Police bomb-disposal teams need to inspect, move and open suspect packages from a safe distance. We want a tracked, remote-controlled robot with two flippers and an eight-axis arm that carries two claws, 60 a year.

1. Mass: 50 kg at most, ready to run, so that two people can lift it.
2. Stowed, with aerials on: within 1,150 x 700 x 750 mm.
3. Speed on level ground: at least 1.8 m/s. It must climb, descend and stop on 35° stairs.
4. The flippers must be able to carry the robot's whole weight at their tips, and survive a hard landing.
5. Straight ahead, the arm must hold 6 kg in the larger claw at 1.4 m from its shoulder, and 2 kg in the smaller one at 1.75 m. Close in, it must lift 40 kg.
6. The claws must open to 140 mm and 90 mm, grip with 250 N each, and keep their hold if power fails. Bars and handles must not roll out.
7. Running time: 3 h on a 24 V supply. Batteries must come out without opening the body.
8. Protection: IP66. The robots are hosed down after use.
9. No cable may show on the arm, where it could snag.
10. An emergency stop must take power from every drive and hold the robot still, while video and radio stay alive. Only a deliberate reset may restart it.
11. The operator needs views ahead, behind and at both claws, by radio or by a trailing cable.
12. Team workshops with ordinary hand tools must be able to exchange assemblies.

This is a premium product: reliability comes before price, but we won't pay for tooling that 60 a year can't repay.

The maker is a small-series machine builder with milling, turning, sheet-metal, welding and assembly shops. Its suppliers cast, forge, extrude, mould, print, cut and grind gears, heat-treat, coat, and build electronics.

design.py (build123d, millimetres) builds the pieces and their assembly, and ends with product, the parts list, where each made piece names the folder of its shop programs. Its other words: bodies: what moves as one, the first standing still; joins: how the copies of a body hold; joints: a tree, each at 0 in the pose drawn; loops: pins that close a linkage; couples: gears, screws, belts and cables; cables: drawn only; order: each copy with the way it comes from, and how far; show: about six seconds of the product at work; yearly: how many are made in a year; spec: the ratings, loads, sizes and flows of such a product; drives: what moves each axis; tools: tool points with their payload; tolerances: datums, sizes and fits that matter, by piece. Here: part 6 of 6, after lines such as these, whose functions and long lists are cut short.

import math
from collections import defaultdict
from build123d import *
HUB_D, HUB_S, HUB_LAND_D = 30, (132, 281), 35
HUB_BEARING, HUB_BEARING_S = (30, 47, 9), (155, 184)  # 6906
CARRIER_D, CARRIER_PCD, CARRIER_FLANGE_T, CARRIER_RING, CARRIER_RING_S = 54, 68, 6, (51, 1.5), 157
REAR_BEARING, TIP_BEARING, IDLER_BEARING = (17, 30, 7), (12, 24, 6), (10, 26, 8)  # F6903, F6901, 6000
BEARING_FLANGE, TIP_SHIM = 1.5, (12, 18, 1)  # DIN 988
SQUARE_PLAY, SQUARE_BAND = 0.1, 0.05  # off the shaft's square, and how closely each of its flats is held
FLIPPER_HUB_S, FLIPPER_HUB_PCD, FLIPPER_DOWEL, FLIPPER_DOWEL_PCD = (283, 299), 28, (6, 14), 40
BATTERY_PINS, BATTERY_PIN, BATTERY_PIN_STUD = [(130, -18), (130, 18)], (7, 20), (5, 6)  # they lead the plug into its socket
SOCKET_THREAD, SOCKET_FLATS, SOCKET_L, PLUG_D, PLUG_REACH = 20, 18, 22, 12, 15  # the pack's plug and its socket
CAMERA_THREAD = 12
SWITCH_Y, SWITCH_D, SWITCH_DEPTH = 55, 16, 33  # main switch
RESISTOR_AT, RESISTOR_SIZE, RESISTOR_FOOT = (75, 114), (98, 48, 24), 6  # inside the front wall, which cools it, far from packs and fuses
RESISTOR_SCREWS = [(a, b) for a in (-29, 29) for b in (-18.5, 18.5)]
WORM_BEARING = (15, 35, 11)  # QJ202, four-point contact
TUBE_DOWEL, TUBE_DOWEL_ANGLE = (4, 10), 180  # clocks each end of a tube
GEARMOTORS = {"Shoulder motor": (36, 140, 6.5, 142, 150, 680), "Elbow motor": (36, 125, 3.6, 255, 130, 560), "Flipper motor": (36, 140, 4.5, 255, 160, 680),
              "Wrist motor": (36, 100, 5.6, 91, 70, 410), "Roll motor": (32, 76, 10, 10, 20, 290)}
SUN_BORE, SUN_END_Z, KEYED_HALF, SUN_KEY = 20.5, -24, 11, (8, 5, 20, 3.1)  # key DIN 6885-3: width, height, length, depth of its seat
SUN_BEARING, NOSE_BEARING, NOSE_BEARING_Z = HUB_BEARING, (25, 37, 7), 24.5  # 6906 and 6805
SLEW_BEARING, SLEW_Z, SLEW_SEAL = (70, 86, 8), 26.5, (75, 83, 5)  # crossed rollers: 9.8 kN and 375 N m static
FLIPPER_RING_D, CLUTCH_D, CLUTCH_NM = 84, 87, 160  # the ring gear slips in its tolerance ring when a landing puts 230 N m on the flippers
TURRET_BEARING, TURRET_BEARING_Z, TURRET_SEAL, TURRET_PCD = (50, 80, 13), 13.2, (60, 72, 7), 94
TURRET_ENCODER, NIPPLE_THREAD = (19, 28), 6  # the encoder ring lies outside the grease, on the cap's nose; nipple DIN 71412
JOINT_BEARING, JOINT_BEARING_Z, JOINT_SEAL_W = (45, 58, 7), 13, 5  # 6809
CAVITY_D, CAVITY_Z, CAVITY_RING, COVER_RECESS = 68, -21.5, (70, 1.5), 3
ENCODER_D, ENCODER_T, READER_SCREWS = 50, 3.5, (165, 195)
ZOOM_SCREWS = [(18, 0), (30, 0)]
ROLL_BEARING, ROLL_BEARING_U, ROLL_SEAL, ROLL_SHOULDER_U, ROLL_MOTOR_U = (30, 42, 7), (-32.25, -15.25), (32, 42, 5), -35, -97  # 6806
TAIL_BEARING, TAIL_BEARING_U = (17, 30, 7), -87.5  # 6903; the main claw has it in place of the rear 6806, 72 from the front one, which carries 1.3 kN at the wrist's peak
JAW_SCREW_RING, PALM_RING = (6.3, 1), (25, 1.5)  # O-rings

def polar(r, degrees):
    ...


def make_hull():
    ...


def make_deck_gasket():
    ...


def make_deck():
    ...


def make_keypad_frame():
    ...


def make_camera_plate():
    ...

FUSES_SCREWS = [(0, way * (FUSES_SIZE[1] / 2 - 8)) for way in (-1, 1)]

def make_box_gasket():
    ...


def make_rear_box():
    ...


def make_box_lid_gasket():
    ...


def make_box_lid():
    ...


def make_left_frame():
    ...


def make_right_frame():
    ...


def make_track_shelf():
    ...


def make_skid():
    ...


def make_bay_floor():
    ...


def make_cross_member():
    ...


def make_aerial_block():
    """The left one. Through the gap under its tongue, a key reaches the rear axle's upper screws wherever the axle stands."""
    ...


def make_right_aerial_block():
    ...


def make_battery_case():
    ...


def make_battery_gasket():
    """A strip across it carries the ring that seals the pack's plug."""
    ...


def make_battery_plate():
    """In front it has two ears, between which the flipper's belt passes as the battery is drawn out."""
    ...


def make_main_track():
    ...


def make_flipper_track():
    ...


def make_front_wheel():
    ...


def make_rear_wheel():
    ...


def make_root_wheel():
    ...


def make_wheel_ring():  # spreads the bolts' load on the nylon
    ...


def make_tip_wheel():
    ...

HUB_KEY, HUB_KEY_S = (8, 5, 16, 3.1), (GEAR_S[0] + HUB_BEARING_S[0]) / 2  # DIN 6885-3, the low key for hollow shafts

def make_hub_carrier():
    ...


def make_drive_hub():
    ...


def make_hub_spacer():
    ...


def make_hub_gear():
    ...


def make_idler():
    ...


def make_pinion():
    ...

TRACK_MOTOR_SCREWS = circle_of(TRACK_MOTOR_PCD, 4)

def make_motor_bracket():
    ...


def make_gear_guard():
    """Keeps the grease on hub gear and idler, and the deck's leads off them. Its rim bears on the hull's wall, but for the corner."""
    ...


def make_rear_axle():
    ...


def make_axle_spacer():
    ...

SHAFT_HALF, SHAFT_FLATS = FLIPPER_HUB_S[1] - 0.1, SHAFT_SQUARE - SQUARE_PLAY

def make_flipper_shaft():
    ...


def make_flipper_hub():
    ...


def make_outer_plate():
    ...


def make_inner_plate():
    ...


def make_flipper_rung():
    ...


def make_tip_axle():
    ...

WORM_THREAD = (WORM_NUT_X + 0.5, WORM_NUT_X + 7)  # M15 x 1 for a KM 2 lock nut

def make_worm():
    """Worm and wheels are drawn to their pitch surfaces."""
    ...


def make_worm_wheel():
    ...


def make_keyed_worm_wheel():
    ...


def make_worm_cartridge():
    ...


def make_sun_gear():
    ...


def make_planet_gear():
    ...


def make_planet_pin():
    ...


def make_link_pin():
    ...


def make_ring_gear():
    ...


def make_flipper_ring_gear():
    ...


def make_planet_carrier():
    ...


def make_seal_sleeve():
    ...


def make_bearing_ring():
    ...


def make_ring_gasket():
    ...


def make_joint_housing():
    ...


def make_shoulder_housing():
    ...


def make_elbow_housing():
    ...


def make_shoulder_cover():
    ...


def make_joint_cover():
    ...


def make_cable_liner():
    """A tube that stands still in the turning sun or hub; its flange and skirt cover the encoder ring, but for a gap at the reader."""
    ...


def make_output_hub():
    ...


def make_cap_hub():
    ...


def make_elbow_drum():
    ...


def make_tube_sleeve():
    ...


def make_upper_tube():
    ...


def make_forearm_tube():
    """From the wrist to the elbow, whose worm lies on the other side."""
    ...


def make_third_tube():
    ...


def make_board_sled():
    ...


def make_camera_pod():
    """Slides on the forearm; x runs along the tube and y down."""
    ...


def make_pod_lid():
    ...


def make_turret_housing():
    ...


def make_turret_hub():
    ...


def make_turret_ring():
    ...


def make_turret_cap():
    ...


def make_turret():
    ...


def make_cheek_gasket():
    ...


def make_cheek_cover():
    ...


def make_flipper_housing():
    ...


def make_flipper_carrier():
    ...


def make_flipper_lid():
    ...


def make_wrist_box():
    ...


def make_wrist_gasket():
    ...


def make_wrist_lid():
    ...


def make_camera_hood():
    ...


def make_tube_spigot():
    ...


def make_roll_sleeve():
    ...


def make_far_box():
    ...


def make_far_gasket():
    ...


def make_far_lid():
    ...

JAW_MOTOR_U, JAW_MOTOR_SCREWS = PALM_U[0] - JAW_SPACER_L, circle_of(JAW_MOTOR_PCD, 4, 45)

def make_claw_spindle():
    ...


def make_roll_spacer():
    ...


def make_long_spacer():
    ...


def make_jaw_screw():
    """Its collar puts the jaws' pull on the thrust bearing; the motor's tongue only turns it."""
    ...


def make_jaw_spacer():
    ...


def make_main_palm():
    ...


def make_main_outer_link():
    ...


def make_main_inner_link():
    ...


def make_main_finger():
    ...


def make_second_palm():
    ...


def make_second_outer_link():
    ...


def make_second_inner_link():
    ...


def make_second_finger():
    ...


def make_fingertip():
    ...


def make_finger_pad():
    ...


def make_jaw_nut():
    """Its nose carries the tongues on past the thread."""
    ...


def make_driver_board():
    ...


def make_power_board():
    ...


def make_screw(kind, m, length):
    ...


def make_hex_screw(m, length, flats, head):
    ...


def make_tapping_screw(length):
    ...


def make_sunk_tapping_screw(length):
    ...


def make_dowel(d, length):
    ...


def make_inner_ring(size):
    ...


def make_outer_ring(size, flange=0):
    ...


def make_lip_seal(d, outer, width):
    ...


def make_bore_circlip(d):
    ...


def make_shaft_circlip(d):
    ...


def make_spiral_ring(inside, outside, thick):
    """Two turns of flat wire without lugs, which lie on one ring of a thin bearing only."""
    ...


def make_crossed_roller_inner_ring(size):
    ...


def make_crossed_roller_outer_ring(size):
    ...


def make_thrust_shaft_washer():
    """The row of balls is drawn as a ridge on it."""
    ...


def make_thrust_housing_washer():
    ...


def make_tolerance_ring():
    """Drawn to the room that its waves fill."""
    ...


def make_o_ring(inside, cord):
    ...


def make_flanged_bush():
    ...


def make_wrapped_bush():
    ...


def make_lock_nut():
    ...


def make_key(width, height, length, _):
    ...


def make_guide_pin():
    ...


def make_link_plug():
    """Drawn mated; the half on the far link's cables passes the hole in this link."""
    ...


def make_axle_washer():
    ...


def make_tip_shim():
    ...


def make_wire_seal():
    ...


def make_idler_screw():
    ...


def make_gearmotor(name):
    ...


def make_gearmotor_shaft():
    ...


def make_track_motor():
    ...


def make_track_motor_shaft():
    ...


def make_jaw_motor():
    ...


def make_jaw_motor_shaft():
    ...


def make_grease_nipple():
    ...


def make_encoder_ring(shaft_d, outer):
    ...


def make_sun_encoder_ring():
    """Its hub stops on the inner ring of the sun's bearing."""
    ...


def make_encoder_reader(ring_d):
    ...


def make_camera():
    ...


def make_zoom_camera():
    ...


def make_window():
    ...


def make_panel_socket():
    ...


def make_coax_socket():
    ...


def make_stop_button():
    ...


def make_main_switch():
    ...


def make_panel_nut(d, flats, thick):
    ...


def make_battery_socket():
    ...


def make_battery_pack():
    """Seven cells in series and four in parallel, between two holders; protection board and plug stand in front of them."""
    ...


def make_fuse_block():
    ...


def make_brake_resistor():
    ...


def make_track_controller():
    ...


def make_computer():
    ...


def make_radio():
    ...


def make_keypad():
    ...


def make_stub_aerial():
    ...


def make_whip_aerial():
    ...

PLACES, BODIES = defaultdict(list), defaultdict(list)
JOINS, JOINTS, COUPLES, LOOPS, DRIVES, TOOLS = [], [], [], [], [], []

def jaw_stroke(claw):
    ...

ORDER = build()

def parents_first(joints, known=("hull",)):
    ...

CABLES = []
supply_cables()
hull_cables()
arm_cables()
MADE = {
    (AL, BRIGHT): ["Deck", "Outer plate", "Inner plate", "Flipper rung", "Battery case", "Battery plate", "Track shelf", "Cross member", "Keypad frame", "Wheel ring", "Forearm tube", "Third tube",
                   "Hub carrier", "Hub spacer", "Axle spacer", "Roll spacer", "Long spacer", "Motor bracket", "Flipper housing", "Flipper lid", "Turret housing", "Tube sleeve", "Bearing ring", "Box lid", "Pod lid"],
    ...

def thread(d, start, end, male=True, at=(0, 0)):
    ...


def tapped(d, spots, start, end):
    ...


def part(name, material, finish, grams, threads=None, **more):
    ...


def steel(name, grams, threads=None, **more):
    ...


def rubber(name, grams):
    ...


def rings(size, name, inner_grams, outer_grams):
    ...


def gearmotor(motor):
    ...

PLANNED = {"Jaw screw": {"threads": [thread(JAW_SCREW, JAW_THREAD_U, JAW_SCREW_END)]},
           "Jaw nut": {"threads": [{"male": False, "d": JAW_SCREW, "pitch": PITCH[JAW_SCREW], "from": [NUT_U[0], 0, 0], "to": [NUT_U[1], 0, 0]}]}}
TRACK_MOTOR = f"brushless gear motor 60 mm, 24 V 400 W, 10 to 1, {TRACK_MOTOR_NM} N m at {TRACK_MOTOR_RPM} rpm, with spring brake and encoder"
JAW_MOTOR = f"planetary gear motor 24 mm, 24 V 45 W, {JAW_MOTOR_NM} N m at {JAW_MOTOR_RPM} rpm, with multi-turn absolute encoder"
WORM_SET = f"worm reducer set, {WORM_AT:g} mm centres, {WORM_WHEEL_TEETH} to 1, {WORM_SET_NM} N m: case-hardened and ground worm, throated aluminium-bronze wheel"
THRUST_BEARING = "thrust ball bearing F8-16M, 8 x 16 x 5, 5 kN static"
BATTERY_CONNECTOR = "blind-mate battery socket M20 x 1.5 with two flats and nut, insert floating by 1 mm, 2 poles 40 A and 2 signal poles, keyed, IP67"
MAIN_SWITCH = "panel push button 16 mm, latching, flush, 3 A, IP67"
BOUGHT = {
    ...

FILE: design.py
    "Guide pin": part("locating pin 7 x 20 with a tapered nose and an M5 stud, stainless steel", "hardened stainless steel", "ground steel", 6, [thread(BATTERY_PIN_STUD[0], 0, -BATTERY_PIN_STUD[1])]),
    "Worm": part(WORM_SET, "hardened steel", "ground steel", 145, [thread(WORM_BEARING[0], *WORM_THREAD)]),
    "Worm wheel": part(WORM_SET, "bronze", "bronze", 235),
    "Keyed worm wheel": part(WORM_SET, "bronze", "bronze", 220),
    **{f"{size} {ring} ring": {"bought": f"BEARING {size}"} for size in ("6000", "6805") for ring in ("inner", "outer")},
    **rings("6906", "ball bearing 6906 2RS, 30 x 47 x 9", 18, 27),
    **rings("6809", "ball bearing 6809 2RS, 45 x 58 x 7", 17, 23),
    **rings("6806", "ball bearing 6806 2RS, 30 x 42 x 7", 11, 15),
    **rings("6903", "ball bearing 6903 2RS, 17 x 30 x 7, 2.55 kN static", 7, 11),
    **rings("F6903", "stainless flanged ball bearing F6903 2RS, 17 x 30 x 7", 7, 12),
    **rings("F6901", "stainless flanged ball bearing F6901 2RS, 12 x 24 x 6", 4, 8),
    **rings("QJ202", "four-point contact ball bearing QJ202, 15 x 35 x 11, 8.3 kN static", 15, 47),
    **rings("Crossed roller", "crossed roller bearing 50 x 80 x 13, split outer ring, 20.9 kN", 113, 157),
    **rings("Slew bearing", "crossed roller bearing 70 x 86 x 8, split outer ring, 9.8 kN static", 44, 56),
    "Thrust shaft washer": steel(THRUST_BEARING, 2.5),
    "Thrust housing washer": steel(THRUST_BEARING, 1.5),
    "Tolerance ring": part(f"tolerance ring 84 x 87 x 10, slips at {CLUTCH_NM} N m", "stainless spring steel", "stainless steel", 13),
    **{name: entry for motor in GEARMOTORS for name, entry in gearmotor(motor).items()},
    "Track motor": part(TRACK_MOTOR, "steel", "blackened steel", 1560, tapped(5, TRACK_MOTOR_SCREWS, 0, -10)),
    "Track motor shaft": steel(TRACK_MOTOR, 40),
    "Jaw motor": part(JAW_MOTOR, "steel", "blackened steel", 130, tapped(2, JAW_MOTOR_SCREWS, 0, -8)),
    "Jaw motor shaft": steel(JAW_MOTOR, 5),
    **{name: {"bought": f"TAPPING {name.split()[2]}"} for name in PLACES if name.startswith("Tapping")},
    "Sunk tapping screw 2.9x9.5": part("countersunk tapping screw ISO 7050 ST2.9 x 9.5", "steel", "zinc steel", 0.4, [{"male": True, "d": 2.9, "pitch": -1.1, "from": [0, 0, -1.3], "to": [0, 0, -9.5]}]),
    "Axle washer": {"bought": "ISO7089 M10", "finish": "zinc steel"},
    "Tip shim": part("shim ring 12 x 18 x 1, stainless steel, DIN 988", "stainless steel 304", "stainless steel", 1),
    "Carrier O-ring": {"bought": "ORING 51x1.5"},
    "Wire seal": part("slit grommet for a 7 mm hole and a 1.5 mm lead", "silicone", "black rubber", 0.3),
    "Cover O-ring": {"bought": "ORING 70x1.5"},
    "Shaft O-ring": {"bought": "ORING 19.5x1.8"},
    "Palm O-ring": {"bought": "ORING 25x1.5"},
    "Jaw screw O-ring": {"bought": "ORING 6.3x1"},
    "Idler screw": steel("low-head shoulder screw 10 x 8, M8", 14, [thread(8, 0, -11)]),
    "Lock nut": steel("self-locking lock nut KM 2, M15 x 1", 10, [thread(15, 0, 5, False)]),
    "Hub key": steel("low parallel key DIN 6885-3 A 8 x 5 x 16, steel C45", 4.5),
    "Sun key": steel("low parallel key DIN 6885-3 A 8 x 5 x 20, steel C45", 6),
    "Flanged bush": part("flanged composite bush 20 x 23 x 11.5, flange 30", "bronze", "bronze", 11),
    **{name: part("wrapped composite bush 10 x 12 x 10", "bronze", "bronze", 3) for name in ("Nose bush", "Planet bush")},
    "Bore circlip 58": part("spiral retaining ring without lugs, bore 58, groove 61 x 2.15", "spring steel", "blackened spring steel", 10),
    "Bore circlip 47": part("bore circlip DIN 472 47 x 1.75, groove 49.5 x 1.85", "spring steel", "blackened spring steel", 6),
    "Bore circlip 42": part("spiral retaining ring without lugs, bore 42, groove 44.5 x 1.85", "spring steel", "blackened spring steel", 5),
    "Spindle ring": part("spiral retaining ring without lugs, shaft 30, groove 28.6 x 1.6", "spring steel", "blackened spring steel", 3),
    "Shaft circlip 30": part("shaft circlip DIN 471 30 x 1.5, groove 28.6 x 1.6", "spring steel", "blackened spring steel", 3),
    "Shaft circlip 12": part("shaft circlip DIN 471 12 x 1, groove 11.5 x 1.1", "spring steel", "blackened spring steel", 0.5),
    "Hub seal": rubber("rotary shaft seal 35 x 47 x 7, type A, nbr", 9),
    "Joint seal": rubber("rotary shaft seal 45 x 58 x 5, type A, nbr", 9),
    "Slew seal": rubber("rotary shaft seal 75 x 83 x 5, type G, nbr", 6),
    "Turret seal": rubber("rotary shaft seal 60 x 72 x 7, type A, nbr", 15),
    "Roll seal": rubber("rotary shaft seal 32 x 42 x 5, type A, nbr", 5),
    "Encoder ring": part("magnetic encoder ring 45 x 50 x 3.5", "steel", "blackened steel", 9),
    "Sun encoder ring": part("magnetic encoder ring 30 x 50 x 2.2, on a hub 4 long", "steel", "blackened steel", 20),
    "Turret encoder ring": part("magnetic encoder ring 19 x 28 x 3.5", "steel", "blackened steel", 7),
    "Turret reader": part("absolute ring encoder reader for a 28 mm ring, 3.3 V, 17 bit", "FR4", "green plastic", 3),
    "Grease nipple": part("grease nipple DIN 71412 A, M6 x 1", "steel", "zinc steel", 3, [thread(NIPPLE_THREAD, 0, -5.5)]),
    "Encoder reader": part("absolute ring encoder reader, 3.3 V, 17 bit, with a turn counter that needs no battery", "FR4", "green plastic", 3),
    "Camera": part("camera 12 V 1 W, M12 x 1 barrel, IP67", "aluminium", "black paint", 12, [thread(CAMERA_THREAD, 0, -11)]),
    "Bullet camera": part("camera 12 V 1 W, plain 12 mm barrel, IP67", "aluminium", "black paint", 12),
    "Zoom camera": part("zoom camera block 12 V 3 W, autofocus", "aluminium", "black paint", 90, tapped(3, ZOOM_SCREWS, 0, 6)),
    "Window": part("glass window 30 x 2", "glass", "clear", 4),
    "Panel socket": part("panel socket M12 x 1, 8 poles, keyed, IP67", "brass", "nickel", 18, [thread(CAMERA_THREAD, 0, -9)]),
    "Charge socket": part("panel socket M12 x 1, T-coded, 4 poles 12 A, IP67", "brass", "nickel", 18, [thread(CAMERA_THREAD, 0, -9)]),
    "Link plug": part("in-line plug and socket, keyed and latching, 4 poles 23 A and 6 signal poles, with crimp contacts that click in", "PA6", "black plastic", 9),
    "Fuse block": part("fuse block 32 V 60 A, two feeds and a ground bus, with mini blade fuses of 25, 25, 20, 15 and 10 A", "PA6", "black plastic", 110, tapped(4, FUSES_SCREWS, 0, 9)),
    "Brake resistor": part("aluminium-clad brake resistor 1.2 ohm, 150 W, 800 W for 5 s, with a thermal cut-out that opens at 120 C", "aluminium", "gold anodised aluminium", 175,
                           tapped(4, RESISTOR_SCREWS, 0, RESISTOR_FOOT)),
    "Coax socket": part("coaxial bulkhead socket M6, IP67", "brass", "nickel", 5, [thread(6, 0, -8)]),
    "Stop button": part("emergency stop button M16 x 1, two normally closed contacts, 24 V 3 A, IP67", "PA6", "red plastic", 20, [thread(16, 0, -10)]),
    "Main switch": part(MAIN_SWITCH, "stainless steel 304", "stainless steel", 16, [thread(SWITCH_D, 0, -15)]),
    "Main switch nut": part(MAIN_SWITCH, "brass", "nickel", 2.4, [thread(SWITCH_D, 0, -3, False)]),
    "Battery socket": part(BATTERY_CONNECTOR, "brass", "nickel", 35, [thread(SOCKET_THREAD, 0, -14)]),
    "Battery socket nut": part(BATTERY_CONNECTOR, "brass", "nickel", 6, [thread(SOCKET_THREAD, 0, -4, False)]),
    "Battery pack": part("lithium-ion pack 7S4P, 25.2 V 14 Ah 40 A, with protection board, fuse, thermistor and plug", "steel", "blue plastic", 1500),
    "Track controller": part("brushless controller 24 V, 20 A, 45 A peak, with CAN, safe torque off, and a brake output with a supply terminal of its own", "aluminium", "black paint", 110),
    "Computer": part("embedded computer 12 V 10 W, with CAN, video and analogue inputs and inertial sensor", "aluminium", "black paint", 170),
    "Radio": part("video and data radio 12 V 6 W, two aerial ports", "aluminium", "black paint", 120),
    "Keypad": part("sealed membrane keypad 31 x 57, 5 V, self-adhesive", "PC", "#2a2b2e plastic", 8),
    "Stub aerial": part("video aerial 326 mm, M10 stud", "PVC", "black plastic", 120, [thread(10, 0, -20)]),
    "Whip aerial": part("whip aerial 460 mm on a spring foot, M10 stud", "PVC", "black plastic", 110, [thread(10, 0, -20)]),
}


def copies(name, piece):
    return [place * piece for place in PLACES[name]]


if __name__ == "__main__":
    assembly = Compound(children=[
        *copies("Hull", make_hull()),  # Hull
        *copies("Motor bracket", make_motor_bracket()),  # Motor bracket
        *copies("Pinion", make_pinion()),  # Pinion
        *copies("Idler", make_idler()),  # Idler
        *copies("Left frame", make_left_frame()),  # Left frame
        *copies("Track shelf", make_track_shelf()),  # Track shelf
        *copies("Skid", make_skid()),  # Skid
        *copies("Right frame", make_right_frame()),  # Right frame
        *copies("Hub carrier", make_hub_carrier()),  # Hub carrier
        *copies("Hub spacer", make_hub_spacer()),  # Hub spacer
        *copies("Drive hub", make_drive_hub()),  # Drive hub
        *copies("Hub gear", make_hub_gear()),  # Hub gear
        *copies("Gear guard", make_gear_guard()),  # Gear guard
        *copies("Driver board", make_driver_board()),  # Driver board
        *copies("Power board", make_power_board()),  # Power board
        *copies("Flipper housing", make_flipper_housing()),  # Flipper housing
        *copies("Flipper ring gear", make_flipper_ring_gear()),  # Flipper ring gear
        *copies("Sun gear", make_sun_gear()),  # Sun gear
        *copies("Planet gear", make_planet_gear()),  # Planet gear
        *copies("Planet pin", make_planet_pin()),  # Planet pin
        *copies("Link pin", make_link_pin()),  # Link pin
        *copies("Flipper carrier", make_flipper_carrier()),  # Flipper carrier
        *copies("Flipper lid", make_flipper_lid()),  # Flipper lid
        *copies("Worm cartridge", make_worm_cartridge()),  # Worm cartridge
        *copies("Flipper shaft", make_flipper_shaft()),  # Flipper shaft
        *copies("Rear box", make_rear_box()),  # Rear box
        *copies("Box gasket", make_box_gasket()),  # Box gasket
        *copies("Box lid gasket", make_box_lid_gasket()),  # Box lid gasket
        *copies("Box lid", make_box_lid()),  # Box lid
        *copies("Bay floor", make_bay_floor()),  # Bay floor
        *copies("Cross member", make_cross_member()),  # Cross member
        *copies("Rear axle", make_rear_axle()),  # Rear axle
        *copies("Rear wheel", make_rear_wheel()),  # Rear wheel
        *copies("Axle spacer", make_axle_spacer()),  # Axle spacer
        *copies("Front wheel", make_front_wheel()),  # Front wheel
        *copies("Root wheel", make_root_wheel()),  # Root wheel
        *copies("Wheel ring", make_wheel_ring()),  # Wheel ring
        *copies("Main track", make_main_track()),  # Main track
        *copies("Inner plate", make_inner_plate()),  # Inner plate
        *copies("Flipper rung", make_flipper_rung()),  # Flipper rung
        *copies("Tip axle", make_tip_axle()),  # Tip axle
        *copies("Tip wheel", make_tip_wheel()),  # Tip wheel
        *copies("Flipper track", make_flipper_track()),  # Flipper track
        *copies("Outer plate", make_outer_plate()),  # Outer plate
        *copies("Flipper hub", make_flipper_hub()),  # Flipper hub
        *copies("Battery case", make_battery_case()),  # Battery case
        *copies("Battery gasket", make_battery_gasket()),  # Battery gasket
        *copies("Battery plate", make_battery_plate()),  # Battery plate
        *copies("Deck gasket", make_deck_gasket()),  # Deck gasket
        *copies("Turret housing", make_turret_housing()),  # Turret housing
        *copies("Turret hub", make_turret_hub()),  # Turret hub
        *copies("Turret ring", make_turret_ring()),  # Turret ring
        *copies("Turret cap", make_turret_cap()),  # Turret cap
        *copies("Deck", make_deck()),  # Deck
        *copies("Turret", make_turret()),  # Turret
        *copies("Keypad frame", make_keypad_frame()),  # Keypad frame
        *copies("Camera plate", make_camera_plate()),  # Camera plate
        *copies("Shoulder housing", make_shoulder_housing()),  # Shoulder housing
        *copies("Ring gear", make_ring_gear()),  # Ring gear
        *copies("Planet carrier", make_planet_carrier()),  # Planet carrier
        *copies("Seal sleeve", make_seal_sleeve()),  # Seal sleeve
        *copies("Bearing ring", make_bearing_ring()),  # Bearing ring
        *copies("Ring gasket", make_ring_gasket()),  # Ring gasket
        *copies("Cap hub", make_cap_hub()),  # Cap hub
        *copies("Output hub", make_output_hub()),  # Output hub
        *copies("Board sled", make_board_sled()),  # Board sled
        *copies("Cable liner", make_cable_liner()),  # Cable liner
        *copies("Upper tube", make_upper_tube()),  # Upper tube
        *copies("Elbow drum", make_elbow_drum()),  # Elbow drum
        *copies("Tube sleeve", make_tube_sleeve()),  # Tube sleeve
        *copies("Shoulder cover", make_shoulder_cover()),  # Shoulder cover
        *copies("Cheek gasket", make_cheek_gasket()),  # Cheek gasket
        *copies("Cheek cover", make_cheek_cover()),  # Cheek cover
        *copies("Joint housing", make_joint_housing()),  # Joint housing
        *copies("Forearm tube", make_forearm_tube()),  # Forearm tube
        *copies("Camera pod", make_camera_pod()),  # Camera pod
        *copies("Elbow housing", make_elbow_housing()),  # Elbow housing
        *copies("Pod lid", make_pod_lid()),  # Pod lid
        *copies("Joint cover", make_joint_cover()),  # Joint cover
        *copies("Wrist box", make_wrist_box()),  # Wrist box
        *copies("Camera hood", make_camera_hood()),  # Camera hood
        *copies("Roll spacer", make_roll_spacer()),  # Roll spacer
        *copies("Long spacer", make_long_spacer()),  # Long spacer
        *copies("Claw spindle", make_claw_spindle()),  # Claw spindle
        *copies("Main palm", make_main_palm()),  # Main palm
        *copies("Jaw screw", make_jaw_screw()),  # Jaw screw
        *copies("Jaw spacer", make_jaw_spacer()),  # Jaw spacer
        *copies("Jaw nut", make_jaw_nut()),  # Jaw nut
        *copies("Main inner link", make_main_inner_link()),  # Main inner link
        *copies("Main outer link", make_main_outer_link()),  # Main outer link
        *copies("Main finger", make_main_finger()),  # Main finger
        *copies("Fingertip", make_fingertip()),  # Fingertip
        *copies("Finger pad", make_finger_pad()),  # Finger pad
        *copies("Wrist lid", make_wrist_lid()),  # Wrist lid
        *copies("Wrist gasket", make_wrist_gasket()),  # Wrist gasket
        *copies("Tube spigot", make_tube_spigot()),  # Tube spigot
        *copies("Third tube", make_third_tube()),  # Third tube
        *copies("Far box", make_far_box()),  # Far box
        *copies("Far gasket", make_far_gasket()),  # Far gasket
        *copies("Far lid", make_far_lid()),  # Far lid
        *copies("Second palm", make_second_palm()),  # Second palm
        *copies("Second inner link", make_second_inner_link()),  # Second inner link
        *copies("Second outer link", make_second_outer_link()),  # Second outer link
        *copies("Second finger", make_second_finger()),  # Second finger
        *copies("Roll sleeve", make_roll_sleeve()),  # Roll sleeve
        *copies("Aerial block", make_aerial_block()),  # Aerial block
        *copies("Right aerial block", make_right_aerial_block()),  # Right aerial block
        *copies("Track motor", make_track_motor()),  # Track motor
        *copies("Track motor shaft", make_track_motor_shaft()),  # Track motor shaft
        *copies("Shaft circlip 12", make_shaft_circlip(12)),  # Shaft circlip 12
        *copies("6000 inner ring", make_inner_ring(IDLER_BEARING)),  # 6000 inner ring
        *copies("6000 outer ring", make_outer_ring(IDLER_BEARING)),  # 6000 outer ring
        *copies("Idler screw", make_idler_screw()),  # Idler screw
        *copies("Battery socket", make_battery_socket()),  # Battery socket
        *copies("Battery socket nut", make_panel_nut(SOCKET_THREAD, 24, 4)),  # Battery socket nut
        *copies("Guide pin", make_guide_pin()),  # Guide pin
        *copies("Dowel 5x12", make_dowel(5, 12)),  # Dowel 5x12
        *copies("6906 inner ring", make_inner_ring(HUB_BEARING)),  # 6906 inner ring
        *copies("6906 outer ring", make_outer_ring(HUB_BEARING)),  # 6906 outer ring
        *copies("Bore circlip 47", make_bore_circlip(47)),  # Bore circlip 47
        *copies("Hub seal", make_lip_seal(HUB_LAND_D, HUB_BEARING[1], 7)),  # Hub seal
        *copies("Carrier O-ring", make_o_ring(*CARRIER_RING)),  # Carrier O-ring
        *copies("Hub key", make_key(*HUB_KEY)),  # Hub key
        *copies("Shaft circlip 30", make_shaft_circlip(30)),  # Shaft circlip 30
        *copies("Track controller", make_track_controller()),  # Track controller
        *copies("Computer", make_computer()),  # Computer
        *copies("Radio", make_radio()),  # Radio
        *copies("Camera", make_camera()),  # Camera
        *copies("Panel socket", make_panel_socket()),  # Panel socket
        *copies("Stop button", make_stop_button()),  # Stop button
        *copies("Main switch", make_main_switch()),  # Main switch
        *copies("Main switch nut", make_panel_nut(SWITCH_D, 18, 3)),  # Main switch nut
        *copies("Flanged bush", make_flanged_bush()),  # Flanged bush
        *copies("Tolerance ring", make_tolerance_ring()),  # Tolerance ring
        *copies("Sun key", make_key(*SUN_KEY)),  # Sun key
        *copies("Worm", make_worm()),  # Worm
        *copies("Worm wheel", make_worm_wheel()),  # Worm wheel
        *copies("Keyed worm wheel", make_keyed_worm_wheel()),  # Keyed worm wheel
        *copies("6805 inner ring", make_inner_ring(NOSE_BEARING)),  # 6805 inner ring
        *copies("6805 outer ring", make_outer_ring(NOSE_BEARING)),  # 6805 outer ring
        *copies("Planet bush", make_wrapped_bush()),  # Planet bush
        *copies("Nose bush", make_wrapped_bush()),  # Nose bush
        *copies("QJ202 inner ring", make_inner_ring(WORM_BEARING)),  # QJ202 inner ring
        *copies("QJ202 outer ring", make_outer_ring(WORM_BEARING)),  # QJ202 outer ring
        *copies("Lock nut", make_lock_nut()),  # Lock nut
        *copies("Flipper motor", make_gearmotor("Flipper motor")),  # Flipper motor
        *copies("Flipper motor shaft", make_gearmotor_shaft()),  # Flipper motor shaft
        *copies("Elbow motor", make_gearmotor("Elbow motor")),  # Elbow motor
        *copies("Elbow motor shaft", make_gearmotor_shaft()),  # Elbow motor shaft
        *copies("Dowel 8x36", make_dowel(8, 36)),  # Dowel 8x36
        *copies("Coax socket", make_coax_socket()),  # Coax socket
        *copies("Charge socket", make_panel_socket()),  # Charge socket
        *copies("Fuse block", make_fuse_block()),  # Fuse block
        *copies("Brake resistor", make_brake_resistor()),  # Brake resistor
        *copies("F6903 inner ring", make_inner_ring(REAR_BEARING)),  # F6903 inner ring
        *copies("F6903 outer ring", make_outer_ring(REAR_BEARING, BEARING_FLANGE)),  # F6903 outer ring
        *copies("Axle washer", make_axle_washer()),  # Axle washer
        *copies("Shaft O-ring", make_o_ring(19.5, 1.8)),  # Shaft O-ring
        *copies("F6901 inner ring", make_inner_ring(TIP_BEARING)),  # F6901 inner ring
        *copies("F6901 outer ring", make_outer_ring(TIP_BEARING, BEARING_FLANGE)),  # F6901 outer ring
        *copies("Tip shim", make_tip_shim()),  # Tip shim
        *copies("Dowel 6x14", make_dowel(*FLIPPER_DOWEL)),  # Dowel 6x14
        *copies("Battery pack", make_battery_pack()),  # Battery pack
        *copies("Crossed roller inner ring", make_crossed_roller_inner_ring(TURRET_BEARING)),  # Crossed roller inner ring
        *copies("Crossed roller outer ring", make_crossed_roller_outer_ring(TURRET_BEARING)),  # Crossed roller outer ring
        *copies("Dowel 5x45", make_dowel(5, 45)),  # Dowel 5x45
        *copies("Encoder ring", make_encoder_ring(JOINT_BEARING[0], ENCODER_D)),  # Encoder ring
        *copies("Encoder reader", make_encoder_reader(ENCODER_D)),  # Encoder reader
        *copies("Turret encoder ring", make_encoder_ring(*TURRET_ENCODER)),  # Turret encoder ring
        *copies("Turret reader", make_encoder_reader(TURRET_ENCODER[1])),  # Turret reader
        *copies("Grease nipple", make_grease_nipple()),  # Grease nipple
        *copies("Wrist motor", make_gearmotor("Wrist motor")),  # Wrist motor
        *copies("Wrist motor shaft", make_gearmotor_shaft()),  # Wrist motor shaft
        *copies("Turret seal", make_lip_seal(*TURRET_SEAL)),  # Turret seal
        *copies("Wire seal", make_wire_seal()),  # Wire seal
        *copies("Keypad", make_keypad()),  # Keypad
        *copies("Slew bearing inner ring", make_crossed_roller_inner_ring(SLEW_BEARING)),  # Slew bearing inner ring
        *copies("Slew bearing outer ring", make_crossed_roller_outer_ring(SLEW_BEARING)),  # Slew bearing outer ring
        *copies("Slew seal", make_lip_seal(*SLEW_SEAL)),  # Slew seal
        *copies("Sun encoder ring", make_sun_encoder_ring()),  # Sun encoder ring
        *copies("Dowel 4x10", make_dowel(*TUBE_DOWEL)),  # Dowel 4x10
        *copies("Link plug", make_link_plug()),  # Link plug
        *copies("6809 inner ring", make_inner_ring(JOINT_BEARING)),  # 6809 inner ring
        *copies("6809 outer ring", make_outer_ring(JOINT_BEARING)),  # 6809 outer ring
        *copies("Bore circlip 58", make_spiral_ring(52.1, 61, 2)),  # Bore circlip 58
        *copies("Joint seal", make_lip_seal(*JOINT_BEARING[:2], JOINT_SEAL_W)),  # Joint seal
        *copies("Shoulder motor", make_gearmotor("Shoulder motor")),  # Shoulder motor

        *copies("Shoulder motor shaft", make_gearmotor_shaft()),  # Shoulder motor shaft
        *copies("Tapping screw 2.9x9.5", make_tapping_screw(9.5)),  # Tapping screw 2.9x9.5
        *copies("Cover O-ring", make_o_ring(*CAVITY_RING)),  # Cover O-ring
        *copies("Bullet camera", make_camera()),  # Bullet camera
        *copies("Zoom camera", make_zoom_camera()),  # Zoom camera
        *copies("Window", make_window()),  # Window
        *copies("Sunk tapping screw 2.9x9.5", make_sunk_tapping_screw(9.5)),  # Sunk tapping screw 2.9x9.5
        *copies("Roll motor", make_gearmotor("Roll motor")),  # Roll motor
        *copies("Roll motor shaft", make_gearmotor_shaft()),  # Roll motor shaft
        *copies("6806 inner ring", make_inner_ring(ROLL_BEARING)),  # 6806 inner ring
        *copies("6806 outer ring", make_outer_ring(ROLL_BEARING)),  # 6806 outer ring
        *copies("6903 inner ring", make_inner_ring(TAIL_BEARING)),  # 6903 inner ring
        *copies("6903 outer ring", make_outer_ring(TAIL_BEARING)),  # 6903 outer ring
        *copies("Bore circlip 42", make_spiral_ring(38, 44.5, 1.75)),  # Bore circlip 42
        *copies("Roll seal", make_lip_seal(*ROLL_SEAL)),  # Roll seal
        *copies("Jaw motor", make_jaw_motor()),  # Jaw motor
        *copies("Jaw motor shaft", make_jaw_motor_shaft()),  # Jaw motor shaft
        *copies("Thrust shaft washer", make_thrust_shaft_washer()),  # Thrust shaft washer
        *copies("Thrust housing washer", make_thrust_housing_washer()),  # Thrust housing washer
        *copies("Jaw screw O-ring", make_o_ring(*JAW_SCREW_RING)),  # Jaw screw O-ring
        *copies("Palm O-ring", make_o_ring(*PALM_RING)),  # Palm O-ring
        *copies("Spindle ring", make_spiral_ring(28.6, 35.1, 1.5)),  # Spindle ring
        *copies("Dowel 5x30", make_dowel(5, 30)),  # Dowel 5x30
        *copies("Stub aerial", make_stub_aerial()),  # Stub aerial
        *copies("Whip aerial", make_whip_aerial()),  # Whip aerial
        *copies("Button screw M10x20", make_screw("Button", 10, 20)),  # Button screw M10x20
        *copies("Button screw M3x8", make_screw("Button", 3, 8)),  # Button screw M3x8
        *copies("Button screw M4x6", make_screw("Button", 4, 6)),  # Button screw M4x6
        *copies("Button screw M4x8", make_screw("Button", 4, 8)),  # Button screw M4x8
        *copies("Button screw M5x12", make_screw("Button", 5, 12)),  # Button screw M5x12
        *copies("Button screw M5x14", make_screw("Button", 5, 14)),  # Button screw M5x14
        *copies("Button screw M5x20", make_screw("Button", 5, 20)),  # Button screw M5x20
        *copies("Button screw M5x8", make_screw("Button", 5, 8)),  # Button screw M5x8
        *copies("Cap screw M2x25", make_screw("Cap", 2, 25)),  # Cap screw M2x25
        *copies("Cap screw M2.5x8", make_screw("Cap", 2.5, 8)),  # Cap screw M2.5x8
        *copies("Cap screw M3x10", make_screw("Cap", 3, 10)),  # Cap screw M3x10
        *copies("Cap screw M3x12", make_screw("Cap", 3, 12)),  # Cap screw M3x12
        *copies("Cap screw M3x5", make_screw("Cap", 3, 5)),  # Cap screw M3x5
        *copies("Cap screw M3x8", make_screw("Cap", 3, 8)),  # Cap screw M3x8
        *copies("Cap screw M4x10", make_screw("Cap", 4, 10)),  # Cap screw M4x10
        *copies("Cap screw M4x12", make_screw("Cap", 4, 12)),  # Cap screw M4x12
        *copies("Cap screw M4x20", make_screw("Cap", 4, 20)),  # Cap screw M4x20
        *copies("Cap screw M4x55", make_screw("Cap", 4, 55)),  # Cap screw M4x55
        *copies("Cap screw M5x20", make_screw("Cap", 5, 20)),  # Cap screw M5x20
        *copies("Cap screw M5x55", make_screw("Cap", 5, 55)),  # Cap screw M5x55
        *copies("Cap screw M5x65", make_screw("Cap", 5, 65)),  # Cap screw M5x65
        *copies("Cap screw M6x25", make_screw("Cap", 6, 25)),  # Cap screw M6x25
        *copies("Hex screw M6x65", make_hex_screw(6, 65, 10, 4)),  # Hex screw M6x65
        *copies("Sunk screw M3x8", make_screw("Sunk", 3, 8)),  # Sunk screw M3x8
        *copies("Sunk screw M3x10", make_screw("Sunk", 3, 10)),  # Sunk screw M3x10
        *copies("Sunk screw M3x16", make_screw("Sunk", 3, 16)),  # Sunk screw M3x16
        *copies("Sunk screw M4x10", make_screw("Sunk", 4, 10)),  # Sunk screw M4x10
        *copies("Sunk screw M4x14", make_screw("Sunk", 4, 14)),  # Sunk screw M4x14
        *copies("Sunk screw M4x16", make_screw("Sunk", 4, 16)),  # Sunk screw M4x16
        *copies("Sunk screw M4x20", make_screw("Sunk", 4, 20)),  # Sunk screw M4x20
        *copies("Sunk screw M5x12", make_screw("Sunk", 5, 12)),  # Sunk screw M5x12
        *copies("Sunk screw M5x14", make_screw("Sunk", 5, 14)),  # Sunk screw M5x14
        *copies("Sunk screw M5x16", make_screw("Sunk", 5, 16)),  # Sunk screw M5x16
        *copies("Sunk screw M5x20", make_screw("Sunk", 5, 20)),  # Sunk screw M5x20
        *copies("Sunk screw M5x60", make_screw("Sunk", 5, 60)),  # Sunk screw M5x60
        *copies("Sunk screw M6x16", make_screw("Sunk", 6, 16)),  # Sunk screw M6x16
    ])

product = {
    "name": "Tracked EOD robot with a two-claw arm",
    "yearly": 60,
    "pieces": {**{name: {"folder": name.lower().replace(" ", "_"), "material": material, "finish": finish, **PLANNED.get(name, {})} for (material, finish), names in MADE.items() for name in names}, **BOUGHT},
    "bodies": dict(BODIES),
    # Every machine screw is set in threadlocker; where its hole goes through into a sealed room, the head is bedded in sealant too.
    # So are the tubes' sockets and flanges, the hubs' faces on their links, and the hood. Neither is listed as a join
    "joins": JOINS,
    "joints": parents_first(JOINTS),
    "couples": COUPLES,
    "loops": LOOPS,
    "drives": DRIVES,
    "tools": TOOLS,  # 40 kg is lifted close in, hanging under the wrist; to the side, the computer shortens the reach before the robot would tip, and straight ahead whenever the flippers are up
    "cables": CABLES,
    "order": ORDER,
    "tolerances": {
        "Flipper shaft": {"features": [{"at": [*polar(SHAFT_FLATS / 2, a), side * sum(FLIPPER_HUB_S) / 2], "place": SQUARE_BAND} for side in (-1, 1) for a in range(0, 360, 90)]},
        "together": [["Outer plate", "Flipper hub"]],  # the two are screwed up, their dowel holes are reamed through both, and they are marked to stay a pair
    },
    "show": [
        {"move": {"flippers": 50, "left track": -180, "right track": -180}, "seconds": 1},
        {"move": {"flippers": -18.5, "shoulder": 60, "elbow": 35, "wrist": -35, "main jaws": jaw_stroke("Main")}, "seconds": 1.2},
        {"move": {"shoulder": 89, "elbow": 14, "wrist": -14}, "seconds": 1.2},
        {"move": {"main jaws": 8}, "seconds": 0.5},
        {"move": {"shoulder": 65, "elbow": 60, "wrist": -45}, "seconds": 1},
        {"move": {"turret": -50, "elbow": 105, "wrist": -80, "main roll": 90, "second roll": 90, "second jaws": jaw_stroke("Second")}, "seconds": 1.3},
    ],
    "spec": {"grams": 50000, "volts": 24, "ip": 66, "run_hours": 3},
}
